We rent assembly equipment to electronics makers and want a fleet of enclosed four-axis soldering stations, free-standing, that solder one joint at a time with an iron and fed wire.
Units change customer every few months, and their operators don't spare them.

1. Volume: 150 a year.
2. Travel between tip and board: 400 mm sideways, 400 mm fore and aft, 100 mm up, at 500 mm/s. The iron turns a full circle round the joint, at 300 deg/s.
3. It carries 8 kg of fixture and boards, and 2.5 kg of tool. The tip returns to a joint within 0.05 mm.
4. The first job is a panel of 142 x 212 x 1.6 mm, with locating holes of 3.1 and 4.1 mm, 120 mm apart on its long centreline. It must fit one way round only, and be loaded from outside the enclosure.
5. Solder wire of 0.8 mm on 250 g spools, fed at 50 mm/s; other jobs use 0.5 to 1.2 mm. Tip up to 450 °C. No joint may be pressed with more than 8 N.
6. A hand that reaches in at the front must find the tool stopped. A power cut must not drop the tool.
7. Sites give 230 V for 500 W, air at 4 to 8 bar in a 6 mm tube, and a 63 mm extraction hose.
8. Floor space 1,000 x 800 mm, height 1,800 mm, doors shut and leads included. At most 170 kg. A pallet truck must get under it: 550 mm over the forks, 85 mm high when lowered.
9. People lean on it: 300 N on the controls, 100 N on the edge of any access opening, with no lasting bend.
10. One technician must reach all the electronics within 10 minutes, on site, without taking the robot apart.
11. The maker has a general machine, sheet-metal and welding shop, and the usual suppliers of castings, mouldings, extrusions, springs, circuit boards, motion parts and finishes.

# The design

## What a stop from full speed asks

The hardest ordinary event is a safety stop: 500 mm/s to rest in 60 ms, which takes 15 mm and 0.5 / 0.06 = 8.3 m/s². The hardest rare one is a caught tip, with an axis pushing at full motor force. These two size most of the robot.

## Which part moves

| Choice | Taken | Rejected, and why |
|---|---|---|
| Layout | Fixed bridge; the table runs fore and aft | Travelling bridge: about 24 kg x 8.3 = 200 N, against 125 N from one motor |
| | | Jointed arm: about 585 mm of reach for the far corners, where 0.05 mm is 0.005° at the shoulder |
| X and Y drive | Belt, 60 mm a turn: 500 rpm | Screw of 10 mm lead: 3,000 rpm, where a stepper has little torque left |
| Holding Z | Power-off brake | Balance spring: right for one tool weight only |
| Hood's support | Robot base | Cabinet: the hood would then shift against the robot, which stands on rubber mounts |
| Electronics | Tray that swings down into the cabinet | Fixed tray under the deck: the base must be lifted to reach it |

The moving table also settles loading. At its front end the whole panel lies ahead of the hood.

## Four axes

X and Y share their drive, rails, stops and idlers. Each carriage is 100 mm long and runs between buffers 502 mm apart, which leaves 1 mm past each end of the 400 mm.

| Axis | Force or torque needed | Motor, rated / peak |
|---|---|---|
| Y | 9 kg x 8.3 = 75 N | 75 / 125 N |
| X | about 10 kg with the heaviest tool x 8.3 = 83 N | 75 / 125 N |
| Z | 4.8 kg x (9.8 + 8.3) = 87 N | 112 / 188 N |
| R | 2.5 kg at 60 mm, to speed in 0.1 s: 0.47 N m | 0.72 / 1.2 N m, through 3:1 |

Rated is 0.6 of holding torque. Y has no margin at full load, and X is over. With more than 1 kg of tool or 6 kg on the table, the controller therefore stops in 80 ms: 0.5 / 0.08 = 6.3 m/s², which asks 63 N of X and 56 N of Y. The safety relay cuts power only after 0.3 s. That no hand reaches in before the ramp ends is left to a front guard, which has yet to be drawn.

The Z brake's 1 N m holds 157 N at the belt, against 47 N of slide and tool.

**Structure.** The beam is a hollow profile 108 mm high. Its top and bottom walls alone give 1.8 million mm⁴, so 98 N at mid span bends it about 0.003 mm. The columns are 32 x 90 mm, hollow. Under 83 N sideways they sway 83 x 417³ / (12 x 69,000 x 2 x 177,000) = 0.02 mm, and that is gone once X stands still.

**Caught tip.** 125 N acts 379 mm below the middle of the Z slide. Its two guide blocks, 36 mm apart, each take 125 x 379 / 36 = 1.3 kN, about a third of their static rating. The 15 mm shaft sees 125 x 341 / 331 = 129 MPa below its collar, where C45 yields at 305 or more.

## Keeping the tip on the joint

The tip lies on the R axis, so turning the iron doesn't move it. The iron hangs from an arc plate of 146 mm radius, centred on the tip; its tilt, 27° here, can be changed without losing the centre. Curved tongues in the plate's grooves hold that centre.

The iron slides 4 mm along itself on a miniature rail. The spring gives 0.52 N/mm x 4 to 8 mm = 2.1 to 4.2 N. With the iron's weight, and before the rail's friction, the joint feels up to (4.2 + 1.9) / cos 27° = 7 N. A caught tip puts 125 x 0.11 = 14 N m on that rail, which is rated for 18.

R needs a full circle, yet its leads mustn't wind up. A pin on the shaft meets a dog that swings between two pins, which stops R 188° each way.

## Feeding soft wire

A knurled 16 mm roller moves 50 mm a turn, so it runs at one turn a second. The pinch roller's gap runs from 0.2 to 2.4 mm. Blocked wire buckles against a brass ring in an acetal outlet, and that contact is the jam signal. A slotted sensor sees the wire run out.

## A hood that people lean on

The hood is 780 x 410 x 928 mm, of 1.52 mm sheet. Its openings are framed inside with flat bar 12.7 mm deep: posts of 3.2 mm, and rails of 4.8 mm that run from wall to wall. Under a 100 N push the longest post, 626 mm, sees 100 x 626 / 4 / 85 = 184 MPa. The longest rail, 777 mm over the front opening, sees 100 x 777 / 4 / 128 = 152 MPa. Both stay below the 235 MPa yield. The leads behind the hood's front pass that rail on its inside.

The console hangs on two corner blocks. Its end caps each take 300 N on two M4 screws, about 410 N a screw when the push lands on the stop button. That is 47 MPa of shear in the screw and 410 / (4 x 1.9) = 54 MPa on the cap's hole; even the cap's 304 sheet yields only at 205.

## Materials and processes at 150 a year

Nothing here repays a mould or press tool. Seven extrusion dies do pay, since slots and rail pads come with the section.

| Pieces | Material | Process, and what it asks |
|---|---|---|
| Cabinet frame | S235 tube, 38.1 x 2 | Sawn, welded; vents in closed tubes |
| Base sides, console, columns, beam, Y bed, covers | 6063-T6 | Extruded; both rail seats milled in one setting |
| Deck | 6061-T6, 12.7 | Laser cut, milled from both sides |
| Carriages, table, Z slide, clamps | 6061-T6 | Milled, anodised |
| Hood, doors, head cover | DC01 | Laser cut, bent or rolled; powder coated |
| Opening frames | S235 flat bar | Sawn, welded |
| Tray | Galvanised DX51D | Laser cut, bent |
| Output shaft | C45 | Turned, ground, hard chromed |
| Feed roller | C45 | Turned, knurled, rim hardened |
| Wire guide, jam ring; outlet | Brass; acetal | Turned; the acetal insulates the ring |
| Fixture; windows | Phenolic laminate; acrylic | Milled; laser cut |

Bought: motors, guides, belts, bearings, drivers, supplies, safety relay, light curtain, iron with its station, camera, monitor, pendant, latches and air parts.

## Leads and air

Six cables cross to the head in a drag chain of 38 mm radius, 7.6 times the thickest. The slide's lead hangs in a U. Power and signals reach the tray in separate looms, whose loops straighten as it swings down. Air passes a regulator and a valve to the tip cleaner's nozzle.

## Assembly and service

Weld and coat the cabinet. Build the base, then the Y axis, bridge, head and tool. Close the bottom with the wired tray, and set the robot on the cabinet. Lower the hood over six studs, then hang the pendant.

For service, eight screws free the cabinet's rear panel and two free the tray, which hangs upright with 44 mm to spare over the floor. The head cover comes off in two halves, through the hood's front and its right door.

## Check against the brief

| Need | Verdict |
|---|---|
| 1 Volume | Met: no process here needs more than 150 a year |
| 2 Travel, speed | **Missed sideways:** the axis travels 400 mm, but its left 46 mm lies over the tip cleaner, which leaves at most 354 mm at board height. The X axis must be at least 46 mm longer, and bridge, base and hood wider with it. The cleaner must move out to the axis' end and stand lower, or the turning iron, needle and camera strike it. Met: 400 mm fore and aft, 100 mm up, full circle. Speed to be tested, as are stops at full load |
| 3 Loads | Structure met: a caught tip puts 129 of 305 MPa on the shaft. Motors met by calculation: in 60 ms the heaviest tool would ask 83 N of X's 75, so heavy loads stop in 80 ms, with 63 N |
| 3 Return within 0.05 mm | To be tested. A full step is 0.3 mm, and 10 N of friction shifts a microstepped axis 0.015 mm. Each 1 N that the leads pull sideways at the tip bends the shaft by up to 341³ / (3 x 210,000 x 2,485) = 0.025 mm, so their pull must be measured too |
| 4 Panel | Met: pins of 3 and 4 mm; loaded ahead of the hood, by 2 mm. The panel's last 19 mm lie under the light field, so it must be drawn forward before it is lifted more than about 70 mm |
| 5 Wire, tip, pressure | Wire of 0.8 mm met: one roller turn a second feeds 50 mm/s. For other wires the rollers open far enough, but a needle, tube, tube fitting and inlet eye of each size must still join the parts list. The tip's 450 °C isn't shown: iron and station must be ordered for it. Pressure **missed** once the cushion's 4 mm are used up, as nothing then stops Z: a switch must do so before. Its place, its lead past the turning tool and a core for it have to be worked out. Until the cushion bottoms it is 7 N by calculation, without the rail's friction and the lead's pull, and to be tested. The controller lowers Z over the last 2 mm onto the joint at 10 mm/s, as a stop from full speed takes 15 mm |
| 6 Hand at the front | **Missed.** The light field starts 132 mm above the deck, so that panels with tall parts pass under it, and a hand can too. It also ends 42 mm below the opening's top. The tip is 147 mm behind it, 74 ms at 2 m/s; the ramp takes 60 ms, and 80 with heavy loads, once curtain, relay and board have responded. It needs a screwed-on front guard that also covers the table's whole run ahead of the hood, with a lid for loading that stays locked until all axes stand still and their drives are off. Long boards may keep the lid from shutting, so the buyer must name the longest before the guard is drawn |
| 6 Power cut | Met: 157 N against 47 N |
| 7 Supplies | Met: 230 V; station and both supplies at full output, 85% efficient, take (150 + 211 + 36) / 0.85 = 467 of the 500 W; air parts rated 10 bar, with a brass pipe to the cleaner's nozzle, as a jointed plastic hose may burst if the regulator is turned up; 63 mm hose. Extraction flow to be tested |
| 8 Size | Met: about 910 x 720 x 1,594 mm, with pads and pendant lead, if the extraction hose turns within 100 mm behind its spigot. The longer X axis makes it at least 910 + 46 = 956 mm wide, to be checked again once drawn |
| 8 Mass | 146 kg by estimate as drawn, 24 below the limit; the wider parts and front guard come on top, so it must be weighed |
| 8 Pallet truck | Met: 95 mm high, 594 mm between the front pads |
| 9 Leaning | Console and openings met by calculation, with 54 of 205 MPa at the console's screws and at most 184 of 235 MPa in the openings' bars. The front opening's 13 mm deep sheet trim alone would miss: 100 x 500 / 4 / 43 = 291 MPa, and DC01 yields at 280 at most. With its bars it is still to be tested. The wider hood lengthens the rail over it to at least 823 mm: 100 x 823 / 4 / 128 = 161 MPa, where a 3.2 mm bar would see 242 and yield |
| 10 Service | Ten screws to the tray and eight more to the head, and the front guard's to reach the lower head; time to be tested |
| 11 Maker | Met: the shop saws, cuts, bends, welds, turns and mills; extrusions, springs, circuit boards and finishes come from the usual suppliers |

The motors run without encoders, so a stalled axis isn't noticed until it is homed again. That stays open until the controller is programmed for it: the station must home after each panel, before its drives go off, and the panel be set aside if steps are missing.

The model that follows doesn't yet have the longer X axis with its wider parts and moved cleaner, the front guard, the cushion's switch or the parts for other wires; its release waits for them all.

design.py (build123d, millimetres) builds the pieces and their assembly, and ends with product, the parts list, where each made piece names the folder of its shop programs. Its other words: bodies: what moves as one, the first standing still; joins: how the copies of a body hold; joints: a tree, each at 0 in the pose drawn; stops: copies that meet at the end of a range; couples: gears, screws, belts and cables; followers: pushed along until they touch; springs: their two ends; cables: drawn only; order: each copy with the way it comes from, and how far; show: about six seconds of the product at work; pushed: stays until it is moved on; yearly: how many are made in a year; spec: the ratings, loads, sizes and flows of such a product; drives: what moves each axis; tools: tool points with their payload. Part 1 of 6:

FILE: design.py
"""Enclosed four-axis soldering station: a bridge robot on a steel cabinet, under a hood with a light curtain."""

from math import asin, atan, cos, degrees, pi, radians, sin, sqrt, tan

from build123d import *


PX, PY, PZ = Vector(1, 0, 0), Vector(0, 1, 0), Vector(0, 0, 1)
NX, NY, NZ = -PX, -PY, -PZ
BOTH, ORIGIN, FLIP = (-1, 1), [(0, 0, 0)], Rot(180, 0, 0)
CUT = Mode.SUBTRACT


def grid(xs, ys, zs):
    """Every point with these coordinates; each is a number or several."""
    xs, ys, zs = ([v] if isinstance(v, (int, float)) else v for v in (xs, ys, zs))
    return [Vector(x, y, z) for x in xs for y in ys for z in zs]


def pair(half, middle=0):
    return middle - half, middle + half


def frame(origin, x, z):
    return Plane(origin, x_dir=x, z_dir=z).location


def point(place, *at):
    return (place * Pos(Vector(*at))).position


def points(place, spots):
    return [point(place, spot) for spot in spots]


def way(place, direction):
    return point(place, direction) - place.position


def polar(radius, angle):
    """Across and up, at this angle from upright."""
    return radius * sin(radians(angle)), radius * cos(radians(angle))


def oblong(x0, x1, y0, y1, r=0):
    return [(x0, y0, r), (x1, y0, r), (x1, y1, r), (x0, y1, r)]


def mirrored(half):
    """A whole outline from its right half."""
    return [*half, *((-p[0], *p[1:]) for p in reversed(half))]


# ---------------------------------------------------------------- sizes: stock and threads
GA18, GA16, GA14, GA11 = 1.21, 1.52, 1.9, 3.04  # sheet gauges
JACK_THREAD = 2.84  # 4-40 UNC
PITCH = {JACK_THREAD: 0.635, 3: 0.5, 4: 0.7, 5: 0.8, 6: 1, 8: 1.25, 12: 1, 16: 2, 19: 1, 22: 1}
CLEAR = {3: 3.4, 4: 4.5, 5: 5.5, 8: 9}
PRESS = 0.03
EDGE_BREAK = 0.3  # the chamfer on the free cut edges of the large sheets
CLINCH_HOLE, RIVET_NUT = {3: 4.2, 4: 5.4}, {3: (5, 9), 4: (6, 11)}
BULKHEAD_HOLE, LUG_T = 12.5, 0.8
TIGHT = {d: d - 0.02 for d in (2.5, 3, 4, 5, 6)}  # seats for pressed dowels

# ---------------------------------------------------------------- sizes: robot base
DECK_Z, DECK_T = 783, 12.7
BASE_W, BASE_L, BASE_DROP, BASE_RIM, SIDE_W = 560, 556, 115, 4, 20
BASE = Pos(0, 80, DECK_Z)  # the middle of the deck's front edge
SIDES = {s: BASE * Pos(s * BASE_W / 2, 0, 0) for s in BOTH}
SLOT_X = BASE_W / 2 - SIDE_W / 2
SLOT_LIP, SLOT_DEPTH = 1.8, 6.5  # slot 6 of the 20 series
T_SLOT = [(-3, 0), (-3, SLOT_LIP), (-5.5, SLOT_LIP), (-5.5, SLOT_DEPTH), (5.5, SLOT_DEPTH), (5.5, SLOT_LIP), (3, SLOT_LIP), (3, 0)]
SIDE_SECTION = [
    (0, BASE_RIM), *((SIDE_W / 2 + a, BASE_RIM - d) for a, d in T_SLOT), (SIDE_W, BASE_RIM),
    (SIDE_W, -DECK_T), (36, -DECK_T), (36, -18), (SIDE_W, -18), (SIDE_W, -BASE_DROP), (0, -BASE_DROP),
    *((d, z + a) for z in (-89, -11) for a, d in T_SLOT)]
SIDE_WEB, SIDE_INNER = 3, 6
SIDE_VOIDS = [oblong(SIDE_WEB, SIDE_W - SIDE_INNER, -79, -33)]
SIDE_END_Z = (-26, -101)
DECK_SCREWS = grid(pair(251), (30, 160, 290, 526), -18)
FLOOR_SCREWS = grid(pair(SLOT_X), range(38, 519, 160), -BASE_DROP)
MOUNTS, MOUNT_H = grid(pair(238), (48, 512), -BASE_DROP), 25
ROCKERS, ROCKER_HOLE = grid(0, (53, 88), -55), (11.6, 28)
PENDANT_SOCKET = Vector(0, 122, -50)
DSUB_SCREWS = grid(pair(12.5), 0, 0)  # D-sub, shell size E
SOCKET = SIDES[1] * frame(PENDANT_SOCKET, PY, PX)
JACK_POST_H, PLUG_SCREW_Z = 4.8, 16
BASE_PLUG = SOCKET * Pos(0, 0, 1 + JACK_POST_H)
CONSOLE_L, CONSOLE_WALL = BASE_W - 2 * GA14, 3
SLOPE_FOOT, SLOPE_L, SLOPE_ANGLE = (-57, -39), 57, 47
SLOPE = Pos(0, *SLOPE_FOOT) * Rot(SLOPE_ANGLE, 0, 0)


def on_slope(along, under=0):
    spot = point(SLOPE, 0, along, -under)
    return spot.Y, spot.Z


CONSOLE_TOP = on_slope(SLOPE_L)[1]
CONSOLE_OUTLINE = [(0, CONSOLE_TOP), on_slope(SLOPE_L), SLOPE_FOOT, (-57, -75), (-45, -81), (-45, -112), (0, -112)]
CONSOLE_SECTION = [
    *CONSOLE_OUTLINE, (0, -109), (-35, -109), (-35, -102), (-42, -102), (-42, -79), (-47, -76.5), (-47, -66), (-54, -66), (-54, -47),
    (-47, -47), (-47, -39), on_slope(7, CONSOLE_WALL), on_slope(47, CONSOLE_WALL), (-20, -9), (-13, -9), (-13, -0.3), (0, -0.3)]
CAP_SCREWS = [Vector(0, *p) for p in ((-17, -3.5), (-51.5, -42), (-51.5, -71), (-39.5, -106.5))]
CORNER_SCREWS, CORNER_T = grid(0, -6, (-35, -75)), 12
BUTTONS, BUTTON_D = grid((-75, -25, 25, 75, 150), SLOPE_L / 2, 0), 19
STOP_BUTTON, STOP_D = Vector(218, SLOPE_L / 2, 0), 22
REAR = BASE * frame((0, BASE_L, 0), NX, PY)  # the rear plate and what it carries
REAR_SCREWS = grid(pair(SLOT_X), SIDE_END_Z, GA11)
INLET, INLET_SCREWS = Pos(-150, -60, GA11), grid(0, pair(20), 0)
REAR_VENTS = range(70, 191, 12)

# ---------------------------------------------------------------- sizes: cabinet
CAB_W, CAB_D, CAB_H = 800, 700, 542
CAB_TOP = DECK_Z - BASE_DROP - GA11 - MOUNT_H
CAB_Z = CAB_TOP - GA11 - CAB_H
CABINET = Pos(0, CAB_D / 2, CAB_Z)  # the middle of the frame's underside
TUBE, TUBE_WALL, TUBE_R = 38.1, 2, 3
LONG_RAIL, SHORT_RAIL = CAB_W - 2 * TUBE, CAB_D - 2 * TUBE
POST_X, POST_Y = (CAB_W - TUBE) / 2, (CAB_D - TUBE) / 2
RAIL_LOW, RAIL_HIGH = TUBE / 2, CAB_H - TUBE / 2
PANEL_H, PANEL_GAP, PANEL_DEPTH = CAB_H - 2 * TUBE, 0.5, 15
PANEL_SEAT = Pos(-PANEL_GAP, -PANEL_GAP, 0)  # each panel is pushed into one lower corner of its opening
FRONT_FOOT_X, REAR_FOOT_Y = 332, 298
FEET = grid(pair(FRONT_FOOT_X), -POST_Y, 0) + grid(pair(POST_X), REAR_FOOT_Y, 0)
BUSH_D = 21.8
BACK_SCREW_X = (-330, -110, 110, 330)
TOP_HOLE = (296, -247, GA11)

# ---------------------------------------------------------------- sizes: electronics
STANDOFF_H, STANDOFF_HOLE = 10, 4.2
# The tray shuts a hatch in the base's bottom. With its two screws out it swings down on its left edge, and hangs upright in the cabinet.
HATCH_W, HATCH_L, TRAY_Y, TRAY_ROOM = 452, 384, 280, 4
TRAY_X, TRAY_L, TRAY_FLANGE, TRAY_FLANGE_X, TRAY_SWING = (-234, 243), 404, 12, -210, 90
TRAY = BASE * Pos(0, TRAY_Y, -BASE_DROP - GA11)  # its upper face
TRAY_SCREWS, TRAY_VENTS = grid(235, pair(120), 0), range(-192, 193, 24)
TRAY_HINGES = [TRAY * frame((TRAY_X[0] - 1, y, -GA16), PX, NZ) for y in pair(120)]
LOOM_D, LOOM_EYE, LOOM_CLIP_SCREW = 22, Vector(0, 0, 13), Vector(17, 0, 0)
LOOMS = grid(-185, (-162, -112), 0)  # power and signals cross to the tray apart, each between a clip under the deck and one on the tray
TRAY_CLIPS = [TRAY * frame(p, PY, PZ) for p in LOOMS]
DECK_CLIPS = [BASE * frame(p + Vector(0, TRAY_Y, -DECK_T), PY, NZ) for p in LOOMS]
DRIVERS, DRIVER_SCREWS = [Pos(x, 128, 0) for x in range(-168, 169, 84)], grid(0, pair(56), 0)
MAIN_SUPPLY, MAIN_SUPPLY_SCREWS = Pos(-110, -5, 0), grid(pair(75), pair(25), 0)
VIDEO_SUPPLY, VIDEO_SUPPLY_SCREWS = Pos(70, 0, 0), grid(pair(27.5), 0, 0)
MAIN_SUPPLY_TAPPED, VIDEO_SUPPLY_TAPPED = 3, 5  # the most screw that the LRS-200 and the LRS-35 take from below
RELAY, TERMINALS, MODULE_SCREWS = Pos(180, 0, 0), Pos(110, -100, 0) * Rot(0, 0, 90), grid(0, pair(48), 0)
EARTH_BAR = REAR * frame((-60, -95, 0), PY, NZ)
BOARD_W, BOARD_L, BOARD_T = 170, 100, 1.6
BOARD, BOARD_SCREWS = Pos(-50, -130, STANDOFF_H - GA16), grid((-80, 0, 80), pair(45), 0)

# ---------------------------------------------------------------- sizes: the belt axis that X and Y share
# In an axis' frame x runs along the travel to the motor, and z rises from the rails' seat.
TRAVEL, X_POSE, Y_POSE = 400, 39, -40
BED_T, BEAM_Y, BEAM_Z, Y_MIDDLE = 4, 478, 1220, 268
Y_AXIS = BASE * frame((0, Y_MIDDLE, BED_T), PY, PZ)
X_AXIS = frame((0, BEAM_Y, BEAM_Z), PX, NY)
AXES = (Y_AXIS, X_AXIS)
Y_CARRIAGE, X_CARRIAGE = CARRIAGES = (Y_AXIS * Pos(Y_POSE, 0, 0), X_AXIS * Pos(X_POSE, 0, 0))
MGN15 = dict(rail=(15, 10, 508), holes=range(-240, 241, 40), seat=5.5, block=(32, 16, 42), under=4, pattern=(10, 12.5), screw=3, depth=4)
MGN12 = dict(rail=(12, 8, 175), holes=range(-75, 76, 25), seat=3.5, block=(27, 13, 34.7), under=3, pattern=(7.5, 10), screw=3, depth=3.6)
MGN9 = dict(rail=(9, 6.5, 58), holes=(-20, 0, 20), seat=3, block=(20, 10, 39.9), under=2, pattern=(8, 7.5), screw=3, depth=3)


def block_holes(guide):
    return grid(pair(guide["pattern"][0]), pair(guide["pattern"][1]), guide["block"][1])


RAIL_Y = pair(33)
# The rails' seats are milled out of pads on the profile. The first rail is set against its shoulder, the second by the carriage.
PAD_Y, PAD_H, SHOULDER_PLAY = (22, 40.8), 1, 0.5
SHOULDERS = (RAIL_Y[0] + MGN15["rail"][0] / 2, RAIL_Y[1] - MGN15["rail"][0] / 2 - SHOULDER_PLAY)
RAIL_SCREWS = grid(MGN15["holes"], RAIL_Y, 0)
BLOCKS = grid(pair(29), RAIL_Y, 0)
CARRIAGE_L, CARRIAGE_Z, CARRIAGE_TOP, SCREW_SINK = 100, MGN15["block"][1], 22, 3.1
CARRIAGE_SCREWS = [at + hole + PZ * (CARRIAGE_TOP - CARRIAGE_Z) for at in BLOCKS for hole in block_holes(MGN15)]
CHANNEL, CHANNEL_Z, WEB_Z = 17, -2, -12
RAIL_PAD = [(PAD_Y[1], 0), (PAD_Y[1], PAD_H), (PAD_Y[0], PAD_H), (PAD_Y[0], 0), (CHANNEL, 0), (CHANNEL, CHANNEL_Z)]
PULLEY_X, PULLEY_Z, PULLEY_HUB, FLANGE_T = 240, -8.6, 7, 0.8
PULLEY_D, BELT_W, BELT_T, BELT_Z, LEAD = 18.34, 15, 1.2, -0.5, 60  # HTD 3M, 20 teeth; each span is set to 38 N
TOOTH_TIPS = PULLEY_D / 2 - 1.2  # the belt's teeth reach in to here
NEMA23, NEMA23_PILOT, NEMA23_SHAFT, NEMA23_FLAT = grid(pair(23.57), pair(23.57), 0), 38.1, 8, 3.5  # NEMA 23
MOTOR_L, BRAKE_D, BRAKE_L = 56, 52, 36
NEMA17, NEMA17_PILOT, NEMA17_FLAT = grid(pair(15.5), pair(15.5), 0), 22, 2  # NEMA 17
MOTOR_SEAT, IDLER_SEAT, SENSOR_SEAT = Pos(PULLEY_X, 0, WEB_Z), Pos(-PULLEY_X, 0, WEB_Z), Pos(-223.5, 0, WEB_Z)
IDLER_Z, IDLER_HUB, IDLER_HUB_L, IDLER_HOLE, IDLER_WASHER_T = 2, 6.9, 10, 9.5, 1  # the hub: the inner rings of two bearings 685
IDLER = Pos(-PULLEY_X, 0, IDLER_Z)
POST_D, POST_NECK, POST_SPIGOT, POST_SHOULDER, POST_JOURNAL, POST_TOP, POST_TAPPED = 11, 8.5, 8, 6.5, 5, 9.8, 7
TENSIONER_T, TENSIONER_SCREWS = 9, grid(0, pair(13), 0)
SENSOR_SCREWS, SENSOR_HOLE = grid(0, pair(10.5), 0), oblong(-4, 4, -7.4, 7.4, 2.1)
STOP_X, STOP_T, STOP_H = 257, 8, 14
STOPS = [Rot(0, 0, turn) * Pos(STOP_X, 0, 0) for turn in (0, 180)]
STOP_SCREWS, STOP_PADS, STOP_END_HOLES = grid(STOP_T / 2, pair(39), STOP_H), grid(0, pair(19.5), 8), grid(STOP_T, pair(44.5), 4)
CLAMP_L, ANCHOR_SCREWS, JAW_T = 24, grid(pair(5), -3, CARRIAGE_TOP), 3.4
JAW_SCREWS = grid(pair(8), PULLEY_D / 2, 18)
FLAG, FLAG_SCREW = frame((-CLAMP_L / 2, 0, 7), PY, NX), Vector(5.3, 0, 0)

# ---------------------------------------------------------------- sizes: Y table
BED_W, BED_L, Y_COVER_Z = 120, 2 * (STOP_X + STOP_T), 29
BED_Z = -BED_T - 0.5  # the bed lies in a lane milled in the deck
BED_SECTION = mirrored([(60, BED_Z), (60, 5), (59, 5.5), (59, 6.5), (60, 7), (60, 14.5), (57, 14.5), (57, 0), *RAIL_PAD])
Y_COVER_SECTION = mirrored([(59, Y_COVER_Z), (60, 28), (60, 22.6), (53, 22.6), (51, 26)])
Y_COVER_SCREWS = grid(0, pair(56.3), 25.8)
TABLE_W, TABLE_Z, TABLE_T = 148, 31, 8
LIP_RELIEF_Z = 20  # the carriage passes 2.6 under the cover's lips, and the table 2 over its top
TABLE = Y_CARRIAGE * Pos(0, 0, TABLE_Z)
TABLE_SCREWS, TABLE_GRID = grid(pair(30), pair(67.5), TABLE_T), grid((-25, 0, 25), range(-50, 51, 25), TABLE_T)
FIXTURE_T, FIXTURE_WING, FIXTURE_PIN_D = 8, 4, (3, 4)  # pins of two sizes take the panel one way round only
FIXTURE = TABLE * Pos(0, 0, TABLE_T)
FIXTURE_SCREWS, FIXTURE_PINS = grid(pair(25), pair(50), FIXTURE_T), grid(9, pair(60), FIXTURE_T)
WORK = FIXTURE * Pos(9, 0, FIXTURE_T)
WORK_L, WORK_W, WORK_PITCH = 142, 212, 34
WORK_BOARDS = [WORK_PITCH * (k - 2.5) for k in range(6)]

# ---------------------------------------------------------------- sizes: bridge
COLUMN_W, COLUMN_D, COLUMN_Y, COLUMN_WALL, BEAM_H = 32, 90, 420, 8, 108
COLUMN_TOP = BEAM_Z + BEAM_H / 2 - DECK_Z
COLUMNS = {s: SIDES[s] * Pos(0, COLUMN_Y, 0) for s in BOTH}
COLUMN_SECTION = [
    (1, -45), (31, -45), (COLUMN_W, -44), (COLUMN_W, 44), (31, 45), (1, 45), (0, 44),
    *((d, y + a) for y in (22, -22) for d, a in ((0, 2), (1.5, 1), (1.5, -1), (0, -2))), (0, -44)]
COLUMN_VOID = oblong(COLUMN_WALL, 28, -40, 41)
COLUMN_BOLTS, COLUMN_DOWELS = grid(0, pair(32), (-25, -105)), grid(0, 0, (-25, -105))
CABLE_WAYS, CABLE_WAY_D = grid(0, 14, (-56, BEAM_Z - DECK_Z)), 24
BUSH_CLEAR = 25  # the base's bush is pressed into the side profile only, and passes free through the column
BEAM_BACK, BEAM_WALL = -67, 5
BEAM_SECTION = mirrored([(BEAM_H / 2, BEAM_BACK), (BEAM_H / 2, 21), (51, 21), (51, 0), *RAIL_PAD])
BEAM_VOID = mirrored([(37, BEAM_BACK + BEAM_WALL), (37, -47), (49, -47), (49, -16), (36, -16), (36, WEB_Z)])
BEAM_BOLTS, BEAM_DOWELS = grid(0, pair(45), (-8, -55)), grid(0, pair(30), -6)
BEAM_WINDOWS = [oblong(*pair(31, PULLEY_X), -31, 31, 6), oblong(-260, -210, -31, 31, 6)]
BEAM_OUTLET, BEAM_GRIP = Vector(20, BEAM_H / 2, -31), frame((-180, BEAM_H / 2, -58), PZ, PY)
X_COVER_L, X_COVER_Z, X_EAR_Z = 628, 28, 31
X_COVER_SECTION = mirrored([
    *((y + a, X_COVER_Z - d) for y in (2.5, 7.5, 12.5) for a, d in ((-2, 0), (0, 0.4), (2, 0))),
    (39, X_COVER_Z), (40, 27), (40, 23), (37, 23), (37, 25), (25, 25), (24, 23), (16, 23), (15, 25)])
X_COVER_SCREWS = grid(pair(304), pair(20), X_COVER_Z)
HEAD_SCREWS = grid(pair(29), pair(45.5), X_EAR_Z)
HEAD_DOWELS, DOWEL_SLIP = grid(-5, pair(45.5), X_EAR_Z), 4.02
CHAIN_W, CHAIN_H, CHAIN_PITCH, CHAIN_LOW, CHAIN_HIGH = 38, 16, 20, 9, 11
CHAIN_R = 38  # 7.6 diameters of the thickest cable in it
CHAIN = Pos(-202, 509, BEAM_Z + BEAM_H / 2)
CHAIN_SCREWS = grid(CHAIN_PITCH * CHAIN_LOW - 7, pair(11.5), 0)

# ---------------------------------------------------------------- sizes: head
# In the head's frame y rises from the cover's underside, and z comes forward from the back plate.
HEAD_W, HEAD_FRONT, HEAD_DROP, PLATE_T = 100, 134, 60, 8
HEAD_H = 310
HEAD = X_CARRIAGE * Pos(0, -HEAD_DROP, X_EAR_Z + PLATE_T)
COVER_IN, COVER_R, COVER_SEAM = HEAD_W - 2 * GA18, 5, 120
PLATE_W = COVER_IN - 0.3  # room for the powder coat inside the cover
COVER_H, COVER_SCREW_Y = HEAD_H / 2, (32, 100)  # two halves: the lower comes out by the hood's front, the upper by its right door
COVER_HALVES = [Pos(0, y, 0) for y in (0, COVER_H)]
COVER_SCREWS = [p for at in COVER_HALVES for p in points(at, grid(0, COVER_SCREW_Y, -PLATE_T / 2))]
SHAFT_X, SHAFT_Z, SHAFT_D = -24, 83, 15
# The Z and R drives
Z_TRAVEL, Z_MIDDLE, Z_RAIL_X, SLIDE_H = 100, 102, 12, 60
SLIDE = HEAD * Pos(0, Z_MIDDLE, 0)
Z_GUIDE = frame((Z_RAIL_X, 0, 0), PY, PZ)
Z_BLOCKS = [Z_GUIDE * Pos(x, 0, 0) for x in pair(18)]
Z_STOPS = [Pos(0, Z_MIDDLE, 0) * Z_GUIDE * Rot(0, 0, turn) * Pos(91, 0, 0) for turn in (0, 180)]
Z_STOP_H = 14
Z_STOP_SCREWS, Z_STOP_PADS = grid(STOP_T / 2, pair(7), Z_STOP_H), grid(0, pair(6), 8.8)
Z_RAIL_SCREWS = points(Pos(0, Z_MIDDLE, 0) * Z_GUIDE, grid(MGN12["holes"], 0, 0))
Z_RAIL_PINS = grid(Z_RAIL_X + (MGN12["rail"][0] + 3) / 2, pair(62.5, Z_MIDDLE), -PLATE_T)  # the rail is set against them
SLIDE_FRONT, SLIDE_RIB_X, SLIDE_RELIEF, BOSS = 35, -9, 26, 21
RIB_NOTCH_W, RIB_NOTCH_H, RIB_NOTCH_Z = 3, 5, 20  # clears the idler's flanges with the lower buffers squeezed flat
SLIDE_SCREWS = [Vector(p.X, p.Y, SLIDE_FRONT) for at in Z_BLOCKS for p in points(at, block_holes(MGN12))]
GT2_SMALL, GT2_IDLER, GT2_LARGE, GT2_T, Z_LEAD = 12.22, 18.59, 37.69, 0.6, 40  # GT2, 20, 30 and 60 teeth
Z_MOTOR = Pos(SLIDE_RIB_X - GT2_T - GT2_SMALL / 2, 249, -PLATE_T)
Z_IDLER, Z_TAKE_UP = Pos(SLIDE_RIB_X - GT2_T - GT2_IDLER / 2, 14, 4), 2
Z_PULLEY = Z_MOTOR * Pos(0, 0, 3.9)
Z_JAW_SCREWS = grid(SLIDE_RIB_X, pair(8), 18.5)
Z_SENSOR = frame((34.5, 193.5, -PLATE_T), PY, PZ)
Z_FLAG = frame((34.5, SLIDE_H / 2, 9), PX, PY)
# The slide's lead hangs in front of the slide, in a U between a grip on a post and a grip on the slide.
LEAD_POST, LEAD_POST_L = Vector(34, 244, 0), 120
POST_GRIP, SLIDE_GRIP = HEAD * frame(LEAD_POST + PZ * LEAD_POST_L, NX, PZ), SLIDE * frame((-40, 12, SHAFT_Z + BOSS), NX, PZ)
JUNCTION, JUNCTION_SCREWS = frame((31, 244, -PLATE_T), PX, NZ), grid(0, pair(27), 0)
HEAD_CABLE_HOLE, HEAD_CABLE_D = Vector(12, 292, 0), 16
HEAD_GRIPS, CORD_EYE = [frame((-33, 290, -PLATE_T), NY, NZ), frame((33, 298, -PLATE_T), NX, NZ)], Vector(-9, 0, 4.5)
SPINDLE = Pos(point(SLIDE, SHAFT_X, 0, SHAFT_Z))  # upright, on the R axis at the middle of the slide
R_BORE, R_BEARING_W, R_SEAT_Z, R_PLATE_T, R_CENTRES, RING_L = 32, 9, -26, 5, 48.3, 8  # bearing 6002
R_TOP_Z, R_SHOULDER, INNER_SPACER = SLIDE_H / 2 - 1.5, 27, (18.6, 15.2)  # a wave spring above the upper bearing preloads both
SPACER_L = R_TOP_Z - R_SEAT_Z - 2 * R_BEARING_W
R_PLATE_SCREWS = grid(pair(16), pair(16), SLIDE_H / 2)
R_MOTOR = Pos(R_CENTRES, 0, SLIDE_H / 2)
R_HUB_Z = R_TOP_Z + RING_L + 15.2
R_SENSOR = frame((0, 36, R_HUB_Z + GA16 / 2), PX, NY)
R_BRACKET_SCREWS = grid(pair(12), 47, SLIDE_H / 2)
SHAFT_LOW, SHAFT_SHOULDER, SHAFT_TOP, SHAFT_FLAT, SHAFT_FLAT_Z, SHAFT_THREAD = -213, 52.5, 62, 7, 44, 12
JOURNAL_D = SHAFT_D + 0.012  # m5
SHAFT_COLLAR, SHAFT_COLLAR_Z = 18.6, -38  # the nut draws the bearings against this collar
# A pin in the collar meets a dog, which swings over between two pins: R is stopped 188 degrees each way from home.
R_PIN_Z, R_PIN_REACH, DOG_T, DOG_W, DOG_L, DOG_SWING, DOG_PIN_R = -33, 20, 4.76, 4, 22, 26, 12
DOG = Pos(0, 34, -SLIDE_H / 2)
DOG_PINS = [Vector(*polar(DOG_PIN_R, s * (DOG_SWING + degrees(asin((DOG_W + 3) / 2 / DOG_PIN_R)))), 0) for s in BOTH]
RELIEF_W = 2
CHAIN_END_WEB, CHAIN_END_SCREWS = 3, grid(0, pair(CHAIN_W / 2 + 4), 0)
CHAIN_END = CHAIN * Pos(CHAIN_PITCH * CHAIN_HIGH - 5, 0, 2 * CHAIN_R + CHAIN_H + CHAIN_END_WEB)
CHAIN_ARM_SCREWS, CHAIN_ARM_Y = grid((-40, -29), 170, -PLATE_T), CHAIN_END.position.Z - HEAD.position.Z

# ---------------------------------------------------------------- sizes: wire feeder
FEEDER_AT = Vector(125, 99, 57)
FEEDER = HEAD * Pos(FEEDER_AT)  # on the wire's line, at the foot of the body's back
FEEDER_X, FEEDER_H, FEEDER_T = (-36, 33), 84, 24
# Its inside and its spool
FEEDER_FLOOR, WIRE_Z, ROLLER_Y, ROLLER_D, ROLLER_GAP = 6, 15, 42, 16, 0.8
ROLLER = Pos(-(ROLLER_D + ROLLER_GAP) / 2, ROLLER_Y, 0) * Rot(0, 0, 180)
ROLLER_LOW, ROLLER_RIM, ROLLER_HIGH, ROLLER_HUB, ROLLER_BORE, ROLLER_SCREW_Z = 6.5, 12.5, 17.5, 14, 5, 9.5
PINCH, PIVOT, LEVER_PIN = Vector(6.5 + ROLLER_GAP / 2, ROLLER_Y, ROLLER_RIM), Vector(9, 68, FEEDER_FLOOR), Vector(9.25, 33, FEEDER_FLOOR)
LEVER_PLAY = (-0.8, 2.2)  # the rollers close to 0.2 and open to 2.4, for wire of 0.4 to 1.6
LEVER_SWING = [degrees(play / (PIVOT.Y - LEVER_PIN.Y)) for play in LEVER_PLAY]
PINCH_SEAT = Vector(12, 19, WIRE_Z)
PINCH_SPRING = dict(wire=0.7, outer=6, active_coils=7, free_length=16, fitted_length=13, ends="closed")
GUIDE_D, GUIDE_L, GUIDE_THREAD, GUIDE_TAPPED, GUIDE_DEPTH, GUIDE_EYE, GUIDE_NOSE = 7, 30, 4, 8, 23, 1.8, 4
JAM_RING, JAM_RING_Y, JAM_RING_L, FUNNEL_D = (6.2, 5), 24, 11, 4.2  # blocked wire buckles between rollers and funnel, and touches the ring
JAM_LEAD_HOLE, JAM_LEAD_D = Vector(FEEDER_X[0], 16, WIRE_Z), 5
WIRE_SENSOR = frame((0, 91, -GA11), PY, PZ)  # sees that the wire has broken or run out
# The inlet eye holds wire of 0.6 or 0.8 in the sensor's beam; like needle, tube and tube fitting, it is changed for other sizes
EYE_D, EYE_MOUTH, EYE_WINDOW, EYE_FLATS, EYE_BACK_BORE, EYE_NECK = 1, 3, 2, 4.7, 1.4, 3
EYE_LOW, EYE_RELIEF, EYE_FLATS_Z, EYE_BACK_BORE_Z, EYE_TOP = -6, 1.3, 3.5, 3.6, 11
FEEDER_LID_SCREWS = grid((-29, 26), 80, FEEDER_T)
FEEDER_ARM_SCREWS = grid((27, 41), (132, 168), -PLATE_T)
FEEDER_WEB_X = -50
SPOOL = Pos(-22, 124, 0)
SPOOL_W, SPOOL_Z, SPINDLE_COLLAR, SPINDLE_D, SPINDLE_THREAD, SPINDLE_TAPPED = 30, 3, 22, 12, 5, 10
SPOOL_SPRING = dict(wire=1, outer=15, active_coils=3, free_length=12, fitted_length=9, ends="closed")  # brakes the wire with 1 N
SPINDLE_L = SPOOL_Z + SPOOL_W + GA16 + SPOOL_SPRING["fitted_length"]

# ---------------------------------------------------------------- sizes: tool
TIP_Z, R_POSE, IRON_TILT = 883, 39, 27
TOOL = Pos(SPINDLE.position.X, SPINDLE.position.Y, TIP_Z) * Rot(0, 0, R_POSE)  # at the tip; x toward the iron
IRON = TOOL * Rot(0, IRON_TILT, 0)
SHAFT = SPINDLE * Rot(0, 0, R_POSE)
CLAMP_W, CLAMP_FRONT, CLAMP_Z, SLIT = 25, -17, (164, 196), 1.5
PINCH_SCREWS = grid(-CLAMP_W / 2, -12, (171, 189))
KEY_PIN, KEYWAY_W, KEYWAY_FLOOR = Vector(CLAMP_W / 2, 0, 180), 4.04, 4.3  # the pin clocks the clamp, and stops it at the keyway's end
KEYWAY_Z = TIP_Z + KEY_PIN.Z - SPINDLE.position.Z
ARC_R, ARC_W, ARC_Y, ARC_ENDS = 146, 30, (20, 28), (-38, 28)


def on_arc(y, *angles):
    return [Vector(polar(ARC_R, a)[0], y, polar(ARC_R, a)[1]) for a in angles]


ARC_RECESS, HANGER_ANGLES, CAMERA_ANGLES, SLIDE_ANGLES = 2, (-3, 3), (-33, -28), (19, 24)
ARC_GROOVE, ARC_BACK_GROOVE, TONGUE_W, TONGUE_H = 10, 1.5, 9.96, 1.3  # curved tongues keep clamp and iron centred on the tip
CAMERA_POST, CAMERA_TILT, CAMERA_D = Vector(-56, 0, 89), 5, 10
CAMERA = TOOL * Pos(CAMERA_POST) * Rot(0, CAMERA_TILT, 0)
CAMERA_STEM, CAMERA_HEAD, CAMERA_HEAD_Y, CAMERA_TAPPED = 10, 15, (-12, 10), 9.5
CUSHION, CUSHION_X, HOLDER_Z, HOLDER_H = 4, -22, 110, 26
CUSHION_RAIL = frame((CUSHION_X, 0, 111), PZ, PX)
CUSHION_RAIL_SCREWS = grid(MGN9["holes"][::2], 0, 0)
CUSHION_BLOCK = frame((CUSHION_X, 0, HOLDER_Z), PZ, PX)
CUSHION_PIN, CUSHION_PIN_D, CUSHION_SEAT = Vector(CUSHION_X + MGN9["block"][1], 14.5, 108), 5, Vector(-4, 15, 119)
CUSHION_SPRING = dict(wire=0.5, outer=5, active_coils=13, free_length=26, fitted_length=22, ends="closed")
HANDLE_D, NECK_D, COLLAR_Z, LINK_ROD_X, LINK_W = 16, 12, 73, -15, 8
NEEDLE_TURN, NEEDLE_RISE, SWIVEL_SPAN, LINK_SPAN, LINK_END = 214, 34, 6, 20, 7
NEEDLE_PLANE = IRON * Rot(0, 0, NEEDLE_TURN)
NEEDLE = NEEDLE_PLANE * Rot(0, 90 - NEEDLE_RISE, 0)
LINK_ROD = point(Rot(0, 0, -NEEDLE_TURN), LINK_ROD_X, 0, 0)
CROSS_ROD_X = LINK_ROD.X + SWIVEL_SPAN
CROSS_ROD_Z = CROSS_ROD_X * tan(radians(NEEDLE_RISE)) + LINK_SPAN / cos(radians(NEEDLE_RISE))
SWIVEL = NEEDLE_PLANE * Pos(LINK_ROD.X, LINK_ROD.Y, CROSS_ROD_Z)
LINK = NEEDLE_PLANE * Pos(CROSS_ROD_X, 0, CROSS_ROD_Z) * Rot(0, 90 - NEEDLE_RISE, 0)

# ---------------------------------------------------------------- sizes: on the deck
CLEANER = Pos(-205, 371, DECK_Z)
BOX_W, BOX_L, BOX_H = 50.8, 101.6, 95
BOX_TOP = GA14 + BOX_H
BOX_SCREWS, BOX_LID_SCREWS, NOZZLE_Z = [Vector(s * 16, s * 58, 0) for s in BOTH], grid(-BOX_W / 2, pair(36), BOX_TOP - 9), (40, 89)
ELBOW, ELBOW_LEG = Pos(0, TUBE_WALL - BOX_L / 2, NOZZLE_Z[0]), Vector(-30, 15, 0)  # its leg passes the left wall: no tube lies in the box
REGULATOR, VALVE, AIR_SCREWS = Pos(-218, 575, DECK_Z), Pos(-222, 522, DECK_Z), [Vector(s * 17, s * 17, 0) for s in BOTH]
DECK_PLUGS, PLUG_WALL = grid(pair(232), 282, DECK_Z), 3
DECK_HOLE = Vector(-222, 470, DECK_Z)

# ---------------------------------------------------------------- sizes: hood
HOOD_W, HOOD_D, HOOD_H, HOOD_R = 780, 410, 928, 45
HOOD = Pos(0, 230, 666)  # the middle of the front's lower edge
HOOD_IN = HOOD_W / 2 - GA16
NOTCH_W, NOTCH_H = BASE_W + 4, DECK_Z + BASE_RIM - HOOD.position.Z
# The walls' cut edges are free within these boxes, outside and inside; the others lie in the seams
HOOD_FREE, SKIRT_FREE = ([(1 - HOOD_IN, GA16 + 1, -5), (HOOD_IN - 1, HOOD_D - GA16 - 1, top)] for top in (HOOD_H - HOOD_R, NOTCH_H))
OPENING_W, OPENING_TOP, OPENING_R, REVEAL = 500, 623, 28, 13
HOOD_SCREW_Y = (32, 190, 370)
DOOR_H, DOOR_Z, SIDE_DOOR_W, SIDE_DOOR_Y, REAR_DOOR_W, DOOR_GAP, DOOR_DEPTH = 626, 516, 296, 358, 590, 2, 16
# In a door's frame x runs from the hinged side of its opening to the latch, and z points out of the hood.
DOORS = [*((HOOD * frame((s * HOOD_W / 2, SIDE_DOOR_Y, DOOR_Z), NY, PX * s), SIDE_DOOR_W) for s in BOTH),
         (HOOD * frame((REAR_DOOR_W / 2, HOOD_D, DOOR_Z), NX, PY), REAR_DOOR_W)]
WINDOW_W, WINDOW_H, WINDOW_LAP, WINDOW_T = {SIDE_DOOR_W: 118, REAR_DOOR_W: 432}, 516, 22, 4
HINGES, HINGE_T, HINGE_Z = [Pos(DOOR_GAP / 2, y, 0) for y in pair(236)], 4, 7
DOOR_T, FRAME_W, FRAME_T, RAIL_T = GA14, 12.7, 3.175, 4.7625  # flat bar frames the openings; its thicker rails run on from wall to wall
DOOR_RAILS = grid(0, pair((DOOR_H + RAIL_T) / 2), 0)
OPENING_RAIL_Z = OPENING_TOP + GA16 + RAIL_T / 2  # lies on the front opening's trim
CORNER_REACH = {SIDE_DOOR_W: HOOD_D - SIDE_DOOR_Y, REAR_DOOR_W: (HOOD_W - REAR_DOOR_W) / 2}  # a wide open door lies on the hood's corner
DOOR_SWING = [180 + 2 * degrees(atan(HINGE_Z / (CORNER_REACH[width] + DOOR_GAP / 2))) for _, width in DOORS]
HINGE_SCREWS = {s: grid(s * 14, pair(14), HINGE_T) for s in BOTH}
LATCH_IN, LATCH_SCREWS, STRIKE_Z, CAM_PLAY = 26, grid(0, pair(51), 0), -DOOR_DEPTH - GA16, 0.8
CAM_Z = STRIKE_Z - CAM_PLAY
# A coded safety switch on each strike faces its magnet on the door
SWITCH_L, SWITCH_W, SWITCH_T, SWITCH_SEAT, SWITCH_GAP, SWITCH_SCREWS = 36, 26, 13, 8, 3, grid(pair(11), 0, 0)
DOOR_SWITCH = Pos(-24, 76, -DOOR_DEPTH)
DOOR_MAGNET = DOOR_SWITCH * Pos(0, SWITCH_W + SWITCH_GAP, DOOR_DEPTH - DOOR_T) * FLIP
MONITOR_W, MONITOR_H, MONITOR_T, MONITOR_Z = 258, 173, 28, 758
MONITOR = HOOD * frame((0, 0, MONITOR_Z), PX, NY)
VESA = grid(pair(37.5), pair(37.5), -MONITOR_T)  # VESA 75
LAMPS = [(frame((-267, GA16, 796), PX, PY) * Rot(0, 0, 7), 101), (frame((-HOOD_IN, 220, 854), PY, PX), 92)]
SPARE_HOLE = (-148, 0, 775)
BAR_X, BAR_Y, BAR_Z, BAR_L, BAR_W, BAR_CAP = 271, -21, 415, 352, 32, 10
BARS = [HOOD * Pos(x, BAR_Y, BAR_Z) for x in pair(BAR_X)]
BAR_ENDS = [Pos(x, BAR_Y, BAR_Z) * Rot(0, turn, 0) * Pos(0, 0, BAR_L / 2) for x in pair(BAR_X) for turn in (0, 180)]
BAR_SCREWS, BAR_WALL_SCREWS, BAR_PLUG = grid(pair(11), -10.5, 0), grid(pair(10), -BAR_Y, 13), Vector(0, -4, 0)
GROMMET_HOLE, STATION_HOLE = 11, 20
STATION_W, STATION_D, STATION_H, STATION_GAP = 120, 121, 297, 8
STATION_AT = Pos(-365, 0, 89)
STATION = HOOD * STATION_AT
STATION_FACE = STATION * frame((0, -STATION_GAP - STATION_D, 0), PX, NY)
STATION_WALL_SCREWS, STATION_LEAD = grid((-7, 42), 0, (55, 260)), Vector(-43, -STATION_GAP, 95)
STATION_MAINS, STATION_SIGNAL = grid(20, 0, (99, 74))
FRONT_GROMMETS = [*grid(pair(268), 0, 153), *points(STATION_AT, [STATION_MAINS, STATION_SIGNAL])]
SIDE_GROMMET, AIR_INLET = Vector(-HOOD_W / 2, 45, 170), Vector(-350, HOOD_D, 170)
FUME_D, FUME_SCREWS, FUME_FLANGE = 60, grid(pair(45), pair(30), 0), 1.5
FUME_PORT = frame((140, HOOD_D, 161), PX, PY)
SHELF_GRIPS = grid((66, 90), 110, 0)
STATION_SCREWS = {s: grid(s * STATION_W / 2, -17, (100, 202)) for s in BOTH}
HOOK_AT, HOOK_DROP = Vector(373, 0, 861), 52
PENDANT_H, PENDANT_T, HANDLE_Y = 202, 30, 215
PENDANT = HOOD * frame(HOOK_AT + Vector(0, -2, -HOOK_DROP - HANDLE_Y), PX, NY)

# ---------------------------------------------------------------- sizes: earth points
# Each lies on the face that its lug bears on, with x along the lug.
TRAY_EARTHS = [TRAY * frame((70, -162, 0), PX, PZ), TRAY * frame((-170, 61, -GA16), NX, NZ)]
CONSOLE_EARTH = BASE * frame((200, -18, -109), PY, PZ)
REAR_EARTH, CABINET_EARTH = REAR * frame((-205, -60, 0), NY, NZ), CABINET * frame((-262, 160, CAB_H), NY, NZ)
HOOD_EARTH, STATION_EARTH = HOOD * frame((-372, HOOD_D - GA16, 180), NZ, NY), STATION * frame((20, 0, 155), NZ, PY)
WALL_EARTHS = [at * frame((-22, 0, -GA16), NY, NZ) for at, _ in DOORS]
DOOR_EARTH, EARTH_TAPPED = Vector(25, 0, 0), 8.5
DOOR_EARTHS = [at * frame(DOOR_EARTH + NZ * DOOR_T, NY, NZ) for at, _ in DOORS]
DECK_EARTH, SIDE_EARTH = BASE * frame((200, 130, -DECK_T), NX, NZ), SIDES[1] * frame((-SIDE_W, 100, -95), PY, NX)
EARTH_STUDS = [*((at, GA16) for at in (*TRAY_EARTHS, *WALL_EARTHS, HOOD_EARTH, STATION_EARTH)), (REAR_EARTH, GA11), (CABINET_EARTH, GA11),
               *((at, DOOR_T) for at in DOOR_EARTHS), (CONSOLE_EARTH, CONSOLE_WALL)]


# ---------------------------------------------------------------- features
def contour(corners):
    """A closed wire through corners (x, y) or (x, y, radius)."""
    spots, runs = [Vector(*c[:2]) for c in corners], []
    for k, (corner, at) in enumerate(zip(corners, spots)):
        if len(corner) > 2 and corner[2]:
            back, on = (spots[k - 1] - at).normalized(), (spots[(k + 1) % len(spots)] - at).normalized()
            half, r = radians(back.get_angle(on)) / 2, corner[2]
            runs.append([at + back * (r / tan(half)), at + (back + on).normalized() * (r / sin(half) - r), at + on * (r / tan(half))])
        else:
            runs.append([at])
    edges = []
    for run, after in zip(runs, runs[1:] + runs[:1]):
        if len(run) == 3:
            edges.append(Edge.make_three_point_arc(*run))
        if (after[0] - run[-1]).length > 1e-6:
            edges.append(Edge.make_line(run[-1], after[0]))
    return Wire(edges)


def prism(corners, start, end, along="z", voids=(), mode=Mode.ADD):
    """Sketches an outline in (y, z), (x, z) or (x, y), and extrudes it along the third axis."""
    plane = {"x": Plane.YZ.offset(min(start, end)), "y": Plane.XZ.offset(-max(start, end)), "z": Plane.XY.offset(min(start, end))}[along]
    sketch = plane.location * Face(contour(corners), [contour(v) for v in voids])
    extrude(sketch, amount=abs(end - start), dir=plane.z_dir, mode=mode)


def block(xs, ys, zs, r=0, mode=Mode.ADD):
    """A box between these limits, its edges along z rounded by r."""
    prism(oblong(*xs, *ys, r), *zs, mode=mode)


def shifted(corners, x, y):
    return [(c[0] + x, c[1] + y, *c[2:]) for c in corners]


def facing(spots, direction, lift=0):
    """A place at each spot, its z along direction, and moved that way by lift."""
    across = PY if abs(direction.X) > 0.9 else (PX - direction * direction.X)
    return [frame(Vector(spot) + direction * lift, across, direction) for spot in spots]


def turned(profile, spots=((0, 0, 0),), direction=PZ, mode=Mode.ADD):
    """Revolves a profile of (diameter, height), once at each spot."""
    sketch = Plane.XZ.location * Face(contour([(p[0] / 2, *p[1:]) for p in profile]))
    with Locations(*facing(spots, direction)):
        add(Solid.revolve(sketch, 360, Axis.Z), mode=mode)


def rod(d, start, end, spots=((0, 0, 0),), direction=PZ, bore=0, mode=Mode.ADD):
    turned([(bore, start), (d, start), (d, end), (bore, end)], spots, direction, mode)


def drill(spots, direction, d, depth, cone=False, sink=0):
    """Holes from the spots into the piece; cone: blind, with the drill's point; sink: the diameter of a 90 degree mouth."""
    mouth = [(sink, 0), (d, (sink - d) / 2)] if sink else [(d, 0)]
    turned([(0, 0), *mouth, (d, depth), (0, depth + 0.3 * d * cone)], spots, direction, CUT)


def tap(spots, direction, d, depth):
    """Blind threads, their core drilled three pitches deeper."""
    core, floor = d - PITCH[d], depth + 3 * PITCH[d]
    turned([(0, 0), (d, 0), (d, depth), (core, depth), (core, floor), (0, floor + 0.3 * core)], spots, direction, CUT)


def hexagon(flats):
    return [polar(flats / sqrt(3), 30 + 60 * k) for k in range(6)]


def folded(line, t, r=None):
    """The section of sheet that lies to the left of a line with square bends, of inside radius r."""
    r, spots = r or t, [Vector(*p) for p in line]
    runs = [(b - a).normalized() for a, b in zip(spots, spots[1:])]
    lefts = [Vector(-run.Y, run.X) * t for run in runs]
    near, far = [(spots[0], 0)], [(spots[0] + lefts[0], 0)]
    for k, at in enumerate(spots[1:-1]):
        to_left = runs[k].cross(runs[k + 1]).Z > 0
        near.append((at, r + t * to_left))
        far.append((at + lefts[k] + lefts[k + 1], r + t * (not to_left)))
    return [(p.X, p.Y, radius) for p, radius in (*near, (spots[-1], 0), (spots[-1] + lefts[-1], 0), *reversed(far))]


def pan(xs, ys, depth, t):
    """A sheet with its face on z = 0 and four flanges bent down, relieved at the corners."""
    relief = 2.6 * t
    for (a, b), (start, end), along in ((xs, ys, "y"), (ys, xs, "x")):
        prism(folded([(b, -depth), (b, 0), (a, 0), (a, -depth)], t), start + relief, end - relief, along)


def seen(place, other, spots):
    """Spots of the frame other, in the frame place."""
    return points(place.inverse() * other, spots)

def stud_holes(place, earths, t):
    """Holes for pressed earth studs in a sheet that stands at place."""
    for at in earths:
        drill(seen(place, at, ORIGIN), way(place.inverse() * at, NZ), 4, t)


# ---------------------------------------------------------------- cabinet
def frame_tube(length):
    """Square tube along x, with a vent for welding in the wall that faces +y."""
    prism(oblong(*pair(TUBE / 2), *pair(TUBE / 2), TUBE_R), *pair(length / 2), "x",
          [oblong(*pair(TUBE / 2 - TUBE_WALL), *pair(TUBE / 2 - TUBE_WALL), TUBE_R - TUBE_WALL)])
    drill([(0, TUBE / 2, 0)], NY, 3.4, TUBE_WALL)


def make_cabinet_post():
    with BuildPart() as post:
        frame_tube(CAB_H)
    return post.part


def make_front_rail():
    with BuildPart() as rail:
        frame_tube(LONG_RAIL)
    return rail.part


def make_front_foot_rail():
    with BuildPart() as rail:
        frame_tube(LONG_RAIL)
        drill(grid(pair(FRONT_FOOT_X), 0, TUBE / 2), NZ, BUSH_D + 0.2, TUBE)
    return rail.part


def make_rear_rail():
    with BuildPart() as rail:
        frame_tube(LONG_RAIL)
        drill(grid(BACK_SCREW_X, -TUBE / 2, 0), PY, RIVET_NUT[4][0], TUBE_WALL, sink=RIVET_NUT[4][0] + 1)
    return rail.part


def make_side_rail():
    with BuildPart() as rail:
        frame_tube(SHORT_RAIL)
    return rail.part


def make_side_foot_rail():
    with BuildPart() as rail:
        frame_tube(SHORT_RAIL)
        drill([(REAR_FOOT_Y, 0, TUBE / 2)], NZ, BUSH_D + 0.2, TUBE)
    return rail.part


def make_foot_bush():
    with BuildPart() as bush:
        rod(BUSH_D, 0, TUBE, bore=16)
    return bush.part


TRAY_STOP = TRAY_HINGES[0].position.X + HINGE_Z - HINGE_T  # the open tray leans on this edge by its hinges' leaves


def make_cabinet_top():
    with BuildPart() as top:
        block(pair(CAB_W / 2), pair(CAB_D / 2), (0, GA11), TUBE_R)
        drill([(p.X, p.Y, GA11) for p in seen(CABINET, BASE, MOUNTS)], NZ, CLEAR[8], GA11)
        drill([TOP_HOLE], NZ, 7, GA11)
        block((TRAY_STOP, TRAY_X[1] + TRAY_ROOM), pair(TRAY_L / 2 + TRAY_ROOM, TRAY.position.Y - CABINET.position.Y), (0, GA11), 4, CUT)
        stud_holes(CABINET * Pos(0, 0, CAB_H), [CABINET_EARTH], GA11)
    return top.part


def make_cabinet_floor():
    x, y, lap = LONG_RAIL / 2 - 1, SHORT_RAIL / 2 - 1, 8
    with BuildPart() as floor:
        prism(mirrored([(x, -y - lap), (x, -y), (x + lap, -y), (x + lap, y), (x, y), (x, y + lap)]), 0, GA18)
    return floor.part


def cabinet_panel(width):
    with BuildPart() as panel:
        pan(pair(width / 2 - PANEL_GAP), pair(PANEL_H / 2 - PANEL_GAP), PANEL_DEPTH, GA18)
    return panel.part


def make_front_panel():
    return cabinet_panel(LONG_RAIL)


def make_side_panel():
    return cabinet_panel(SHORT_RAIL)


BACK_PANEL = CABINET * frame((0, CAB_D / 2, 0), NX, PY)
BACK_SCREWS = grid(BACK_SCREW_X, (RAIL_LOW, RAIL_HIGH), GA18)


def make_back_panel():
    with BuildPart() as panel:
        block(pair(POST_X), (6, CAB_H - 6), (0, GA18), 3)
        drill(BACK_SCREWS, NZ, CLEAR[5], GA18)
    return panel.part


def make_levelling_foot():
    with BuildPart() as foot:
        turned([(0, 8), (70, 8), (70, 15, 2), (26, 30), (18, 30), (18, 33), (16, 33), (16, 130), (0, 130)])
        prism(hexagon(21), 33, 42)
    return foot.part


def make_foot_pad():
    with BuildPart() as pad:
        turned([(0, 0), (67, 0, 2), (67, 8), (0, 8)])
    return pad.part


# ---------------------------------------------------------------- robot base
def handed(corners, s):
    return [(s * c[0], *c[1:]) for c in corners]


def base_side(s):
    """What both side profiles have; s is -1 on the left. The outer face lies on x = 0."""
    inward = NX * s
    prism(handed(SIDE_SECTION, -s), 0, BASE_L, "y", [handed(v, -s) for v in SIDE_VOIDS])
    for y, direction in ((0, PY), (BASE_L, NY)):
        tap(grid(-s * SIDE_W / 2, y, SIDE_END_Z), direction, 5, 11)
    drill(seen(SIDES[s], BASE, [p for p in DECK_SCREWS if p.X * s > 0]), PZ, CLEAR[5], 6)
    tap(seen(SIDES[s], BASE, [p for p in FLOOR_SCREWS if p.X * s > 0]), PZ, 4, 9)
    drill(seen(SIDES[s], COLUMNS[s], COLUMN_BOLTS), inward, 8, SIDE_W)
    drill(seen(SIDES[s], COLUMNS[s], COLUMN_DOWELS), inward, TIGHT[6], SIDE_W, sink=6.8)
    drill(seen(SIDES[s], COLUMNS[s], CABLE_WAYS[:1]), inward, CABLE_WAY_D, SIDE_W)


def make_left_base_side():
    with BuildPart() as side:
        base_side(-1)
    return side.part


def make_right_base_side():
    with BuildPart() as side:
        base_side(1)
        for at in ROCKERS:
            prism(oblong(*pair(ROCKER_HOLE[0] / 2, at.Y), *pair(ROCKER_HOLE[1] / 2, at.Z), 1.7), -SIDE_WEB, 0, "x", mode=CUT)
        prism(oblong(*pair(9.6, PENDANT_SOCKET.Y), *pair(5.6, PENDANT_SOCKET.Z), 1.7), -SIDE_WEB, 0, "x", mode=CUT)
        drill(seen(SIDES[1], SOCKET, DSUB_SCREWS), NX, 3, SIDE_WEB)
        prism(oblong(40, 142, -75, -37, 6), -SIDE_W, -SIDE_WEB, "x", mode=CUT)  # window for the wiring
        tap(seen(SIDES[1], SIDE_EARTH, ORIGIN), PX, 4, EARTH_TAPPED)
    return side.part


def idler_openings(low, high):
    """The slot in which an idler's post is set, and the hole for the home sensor."""
    block((-PULLEY_X - 9, -PULLEY_X + 8), pair(6), (low, high), 6, CUT)
    prism(shifted(SENSOR_HOLE, SENSOR_SEAT.position.X, 0), low, high, mode=CUT)


def axis_seats():
    """What deck and beam have for a belt axis' motor, idler, sensor and stops."""
    drill([MOTOR_SEAT.position], PZ, NEMA23_PILOT + 0.1, -WEB_Z)
    drill(points(MOTOR_SEAT, NEMA23) + points(IDLER_SEAT, TENSIONER_SCREWS), PZ, 4, -WEB_Z)
    drill(points(SENSOR_SEAT, SENSOR_SCREWS), PZ, 3, -WEB_Z)
    idler_openings(WEB_Z, 0)
    tap([p + NZ * STOP_H for at in STOPS for p in points(at, STOP_SCREWS)], NZ, 3, 12)


def rail_seats(length):
    for s, shoulder in zip(BOTH, SHOULDERS):
        block(pair(length / 2), sorted((shoulder, s * PAD_Y[1])), (0, PAD_H), mode=CUT)


DECK_POCKETS = [oblong(PULLEY_X - 29.5, PULLEY_X + 29.5, -29.5, 29.5, 6), oblong(-258, -214, -25, 25, 6)]


def make_deck():
    under = -BED_T - DECK_T
    with BuildPart() as deck:
        block((-Y_MIDDLE, BASE_L - Y_MIDDLE), pair(BASE_W / 2 - SIDE_W - 0.3), (under, -BED_T))
        for pocket in DECK_POCKETS:
            prism(pocket, under, WEB_Z, mode=CUT)
        block((-Y_MIDDLE, BASE_L - Y_MIDDLE), pair(BED_W / 2 + 0.1), (BED_Z, -BED_T), mode=CUT)
        axis_seats()
        tap(RAIL_SCREWS, NZ, 3, 12)
        tap([(p.X, p.Y, under) for p in seen(Y_AXIS, BASE, DECK_SCREWS)], PZ, 5, 8)
        tap(seen(Y_AXIS, CLEANER, BOX_SCREWS) + seen(Y_AXIS, REGULATOR, AIR_SCREWS) + seen(Y_AXIS, VALVE, AIR_SCREWS), NZ, 3, 8)
        tap(seen(Y_AXIS, DECK_EARTH, ORIGIN), PZ, 4, EARTH_TAPPED)
        tap([p for at in DECK_CLIPS for p in seen(Y_AXIS, at, [LOOM_CLIP_SCREW])], PZ, 3, 7)
        for at in seen(Y_AXIS, Pos(), DECK_PLUGS):
            block(pair(14, at.X), pair(14, at.Y), (under, at.Z - PLUG_WALL), 6, CUT)
            drill([at], NZ, BULKHEAD_HOLE, PLUG_WALL)
        drill(seen(Y_AXIS, Pos(), [DECK_HOLE]), NZ, CABLE_WAY_D, DECK_T)
    return deck.part


def make_console():
    with BuildPart() as console:
        prism(CONSOLE_SECTION, *pair(CONSOLE_L / 2), "x")
        drill(points(SLOPE, BUTTONS), way(SLOPE, NZ), BUTTON_D + 0.5, CONSOLE_WALL)
        drill(points(SLOPE, [STOP_BUTTON]), way(SLOPE, NZ), STOP_D + 0.5, CONSOLE_WALL)  # IEC 60947-5-1, size 22
        stud_holes(BASE, [CONSOLE_EARTH], CONSOLE_WALL)
        for s in BOTH:
            tap([p + PX * (s * CONSOLE_L / 2) for p in CAP_SCREWS], NX * s, 3, 8)
    return console.part


def make_console_cap():
    with BuildPart() as cap:
        prism(CONSOLE_OUTLINE, 0, GA14, "x")
        drill(CAP_SCREWS, PX, CLEAR[3], GA14)
        drill(CORNER_SCREWS, PX, CLEAR[4], GA14)
    return cap.part


def make_corner_block():
    half = CONSOLE_L / 2 - SLOT_X
    with BuildPart() as corner:
        block(pair(half), (-CORNER_T, 0), (-108, -18))
        drill(grid(0, 0, SIDE_END_Z), NY, CLEAR[5], CORNER_T)
        drill([p + PX * half for p in CORNER_SCREWS], NX, 4, 2 * half)
    return corner.part


def make_rear_plate():
    with BuildPart() as plate:
        block(pair(BASE_W / 2), (-BASE_DROP, 0), (0, GA11), 2)
        drill(REAR_SCREWS, NZ, CLEAR[5], GA11)
        block(pair(24, INLET.position.X), pair(14, INLET.position.Y), (0, GA11), 2, CUT)  # IEC 60320 C14 inlet
        drill(points(INLET, INLET_SCREWS), NZ, 3, GA11)
        stud_holes(REAR, [REAR_EARTH], GA11)
        drill(seen(REAR, EARTH_BAR, MODULE_SCREWS), PZ, 3, GA11)
        for x in REAR_VENTS:
            block(pair(2, x), (-90, -35), (0, GA11), 2, CUT)
    return plate.part


def make_bottom_cover():
    with BuildPart() as cover:
        block(pair(BASE_W / 2 - 2), (0, BASE_L), (-GA11, 0), 3)
        drill([p + PZ * BASE_DROP for p in FLOOR_SCREWS], NZ, CLEAR[4], GA11)
        drill([p + PZ * BASE_DROP for p in MOUNTS], NZ, CLEAR[8], GA11)
        drill([p + PY * TRAY_Y for p in TRAY_SCREWS], NZ, CLINCH_HOLE[4], GA11)
        drill([(p.X, p.Y, 0) for at in TRAY_HINGES for p in seen(BASE, at, HINGE_SCREWS[-1])], NZ, CLINCH_HOLE[4], GA11)
        block(pair(HATCH_W / 2), pair(HATCH_L / 2, TRAY_Y), (-GA11, 0), 4, CUT)
    return cover.part


def make_rubber_mount():
    with BuildPart() as mount:
        rod(40, -MOUNT_H, 0)
        rod(8, -MOUNT_H - 14, 14)
    return mount.part


def make_slot_nut():
    with BuildPart() as nut:
        block(pair(5), pair(5), (-4, 0))
        drill([(0, 0, 0)], NZ, 5, 4)
    return nut.part


def make_button():
    with BuildPart() as button:
        turned([(0, -28), (15, -28), (15, -18), (BUTTON_D, -18), (BUTTON_D, 0), (22, 0), (22, 1), (19.5, 2.2), (16, 2.2), (16, 0), (12, 0), (12, 2.2), (0, 2.2)])
    return button.part


def make_button_ring():
    with BuildPart() as ring:
        rod(16, 0, 2, bore=12)
    return ring.part


def panel_nut(d):
    with BuildPart() as nut:
        prism(hexagon(d + 3.5), 0, 3)
        drill([(0, 0, 0)], PZ, d, 3)
    return nut.part


def make_button_nut():
    return panel_nut(BUTTON_D)
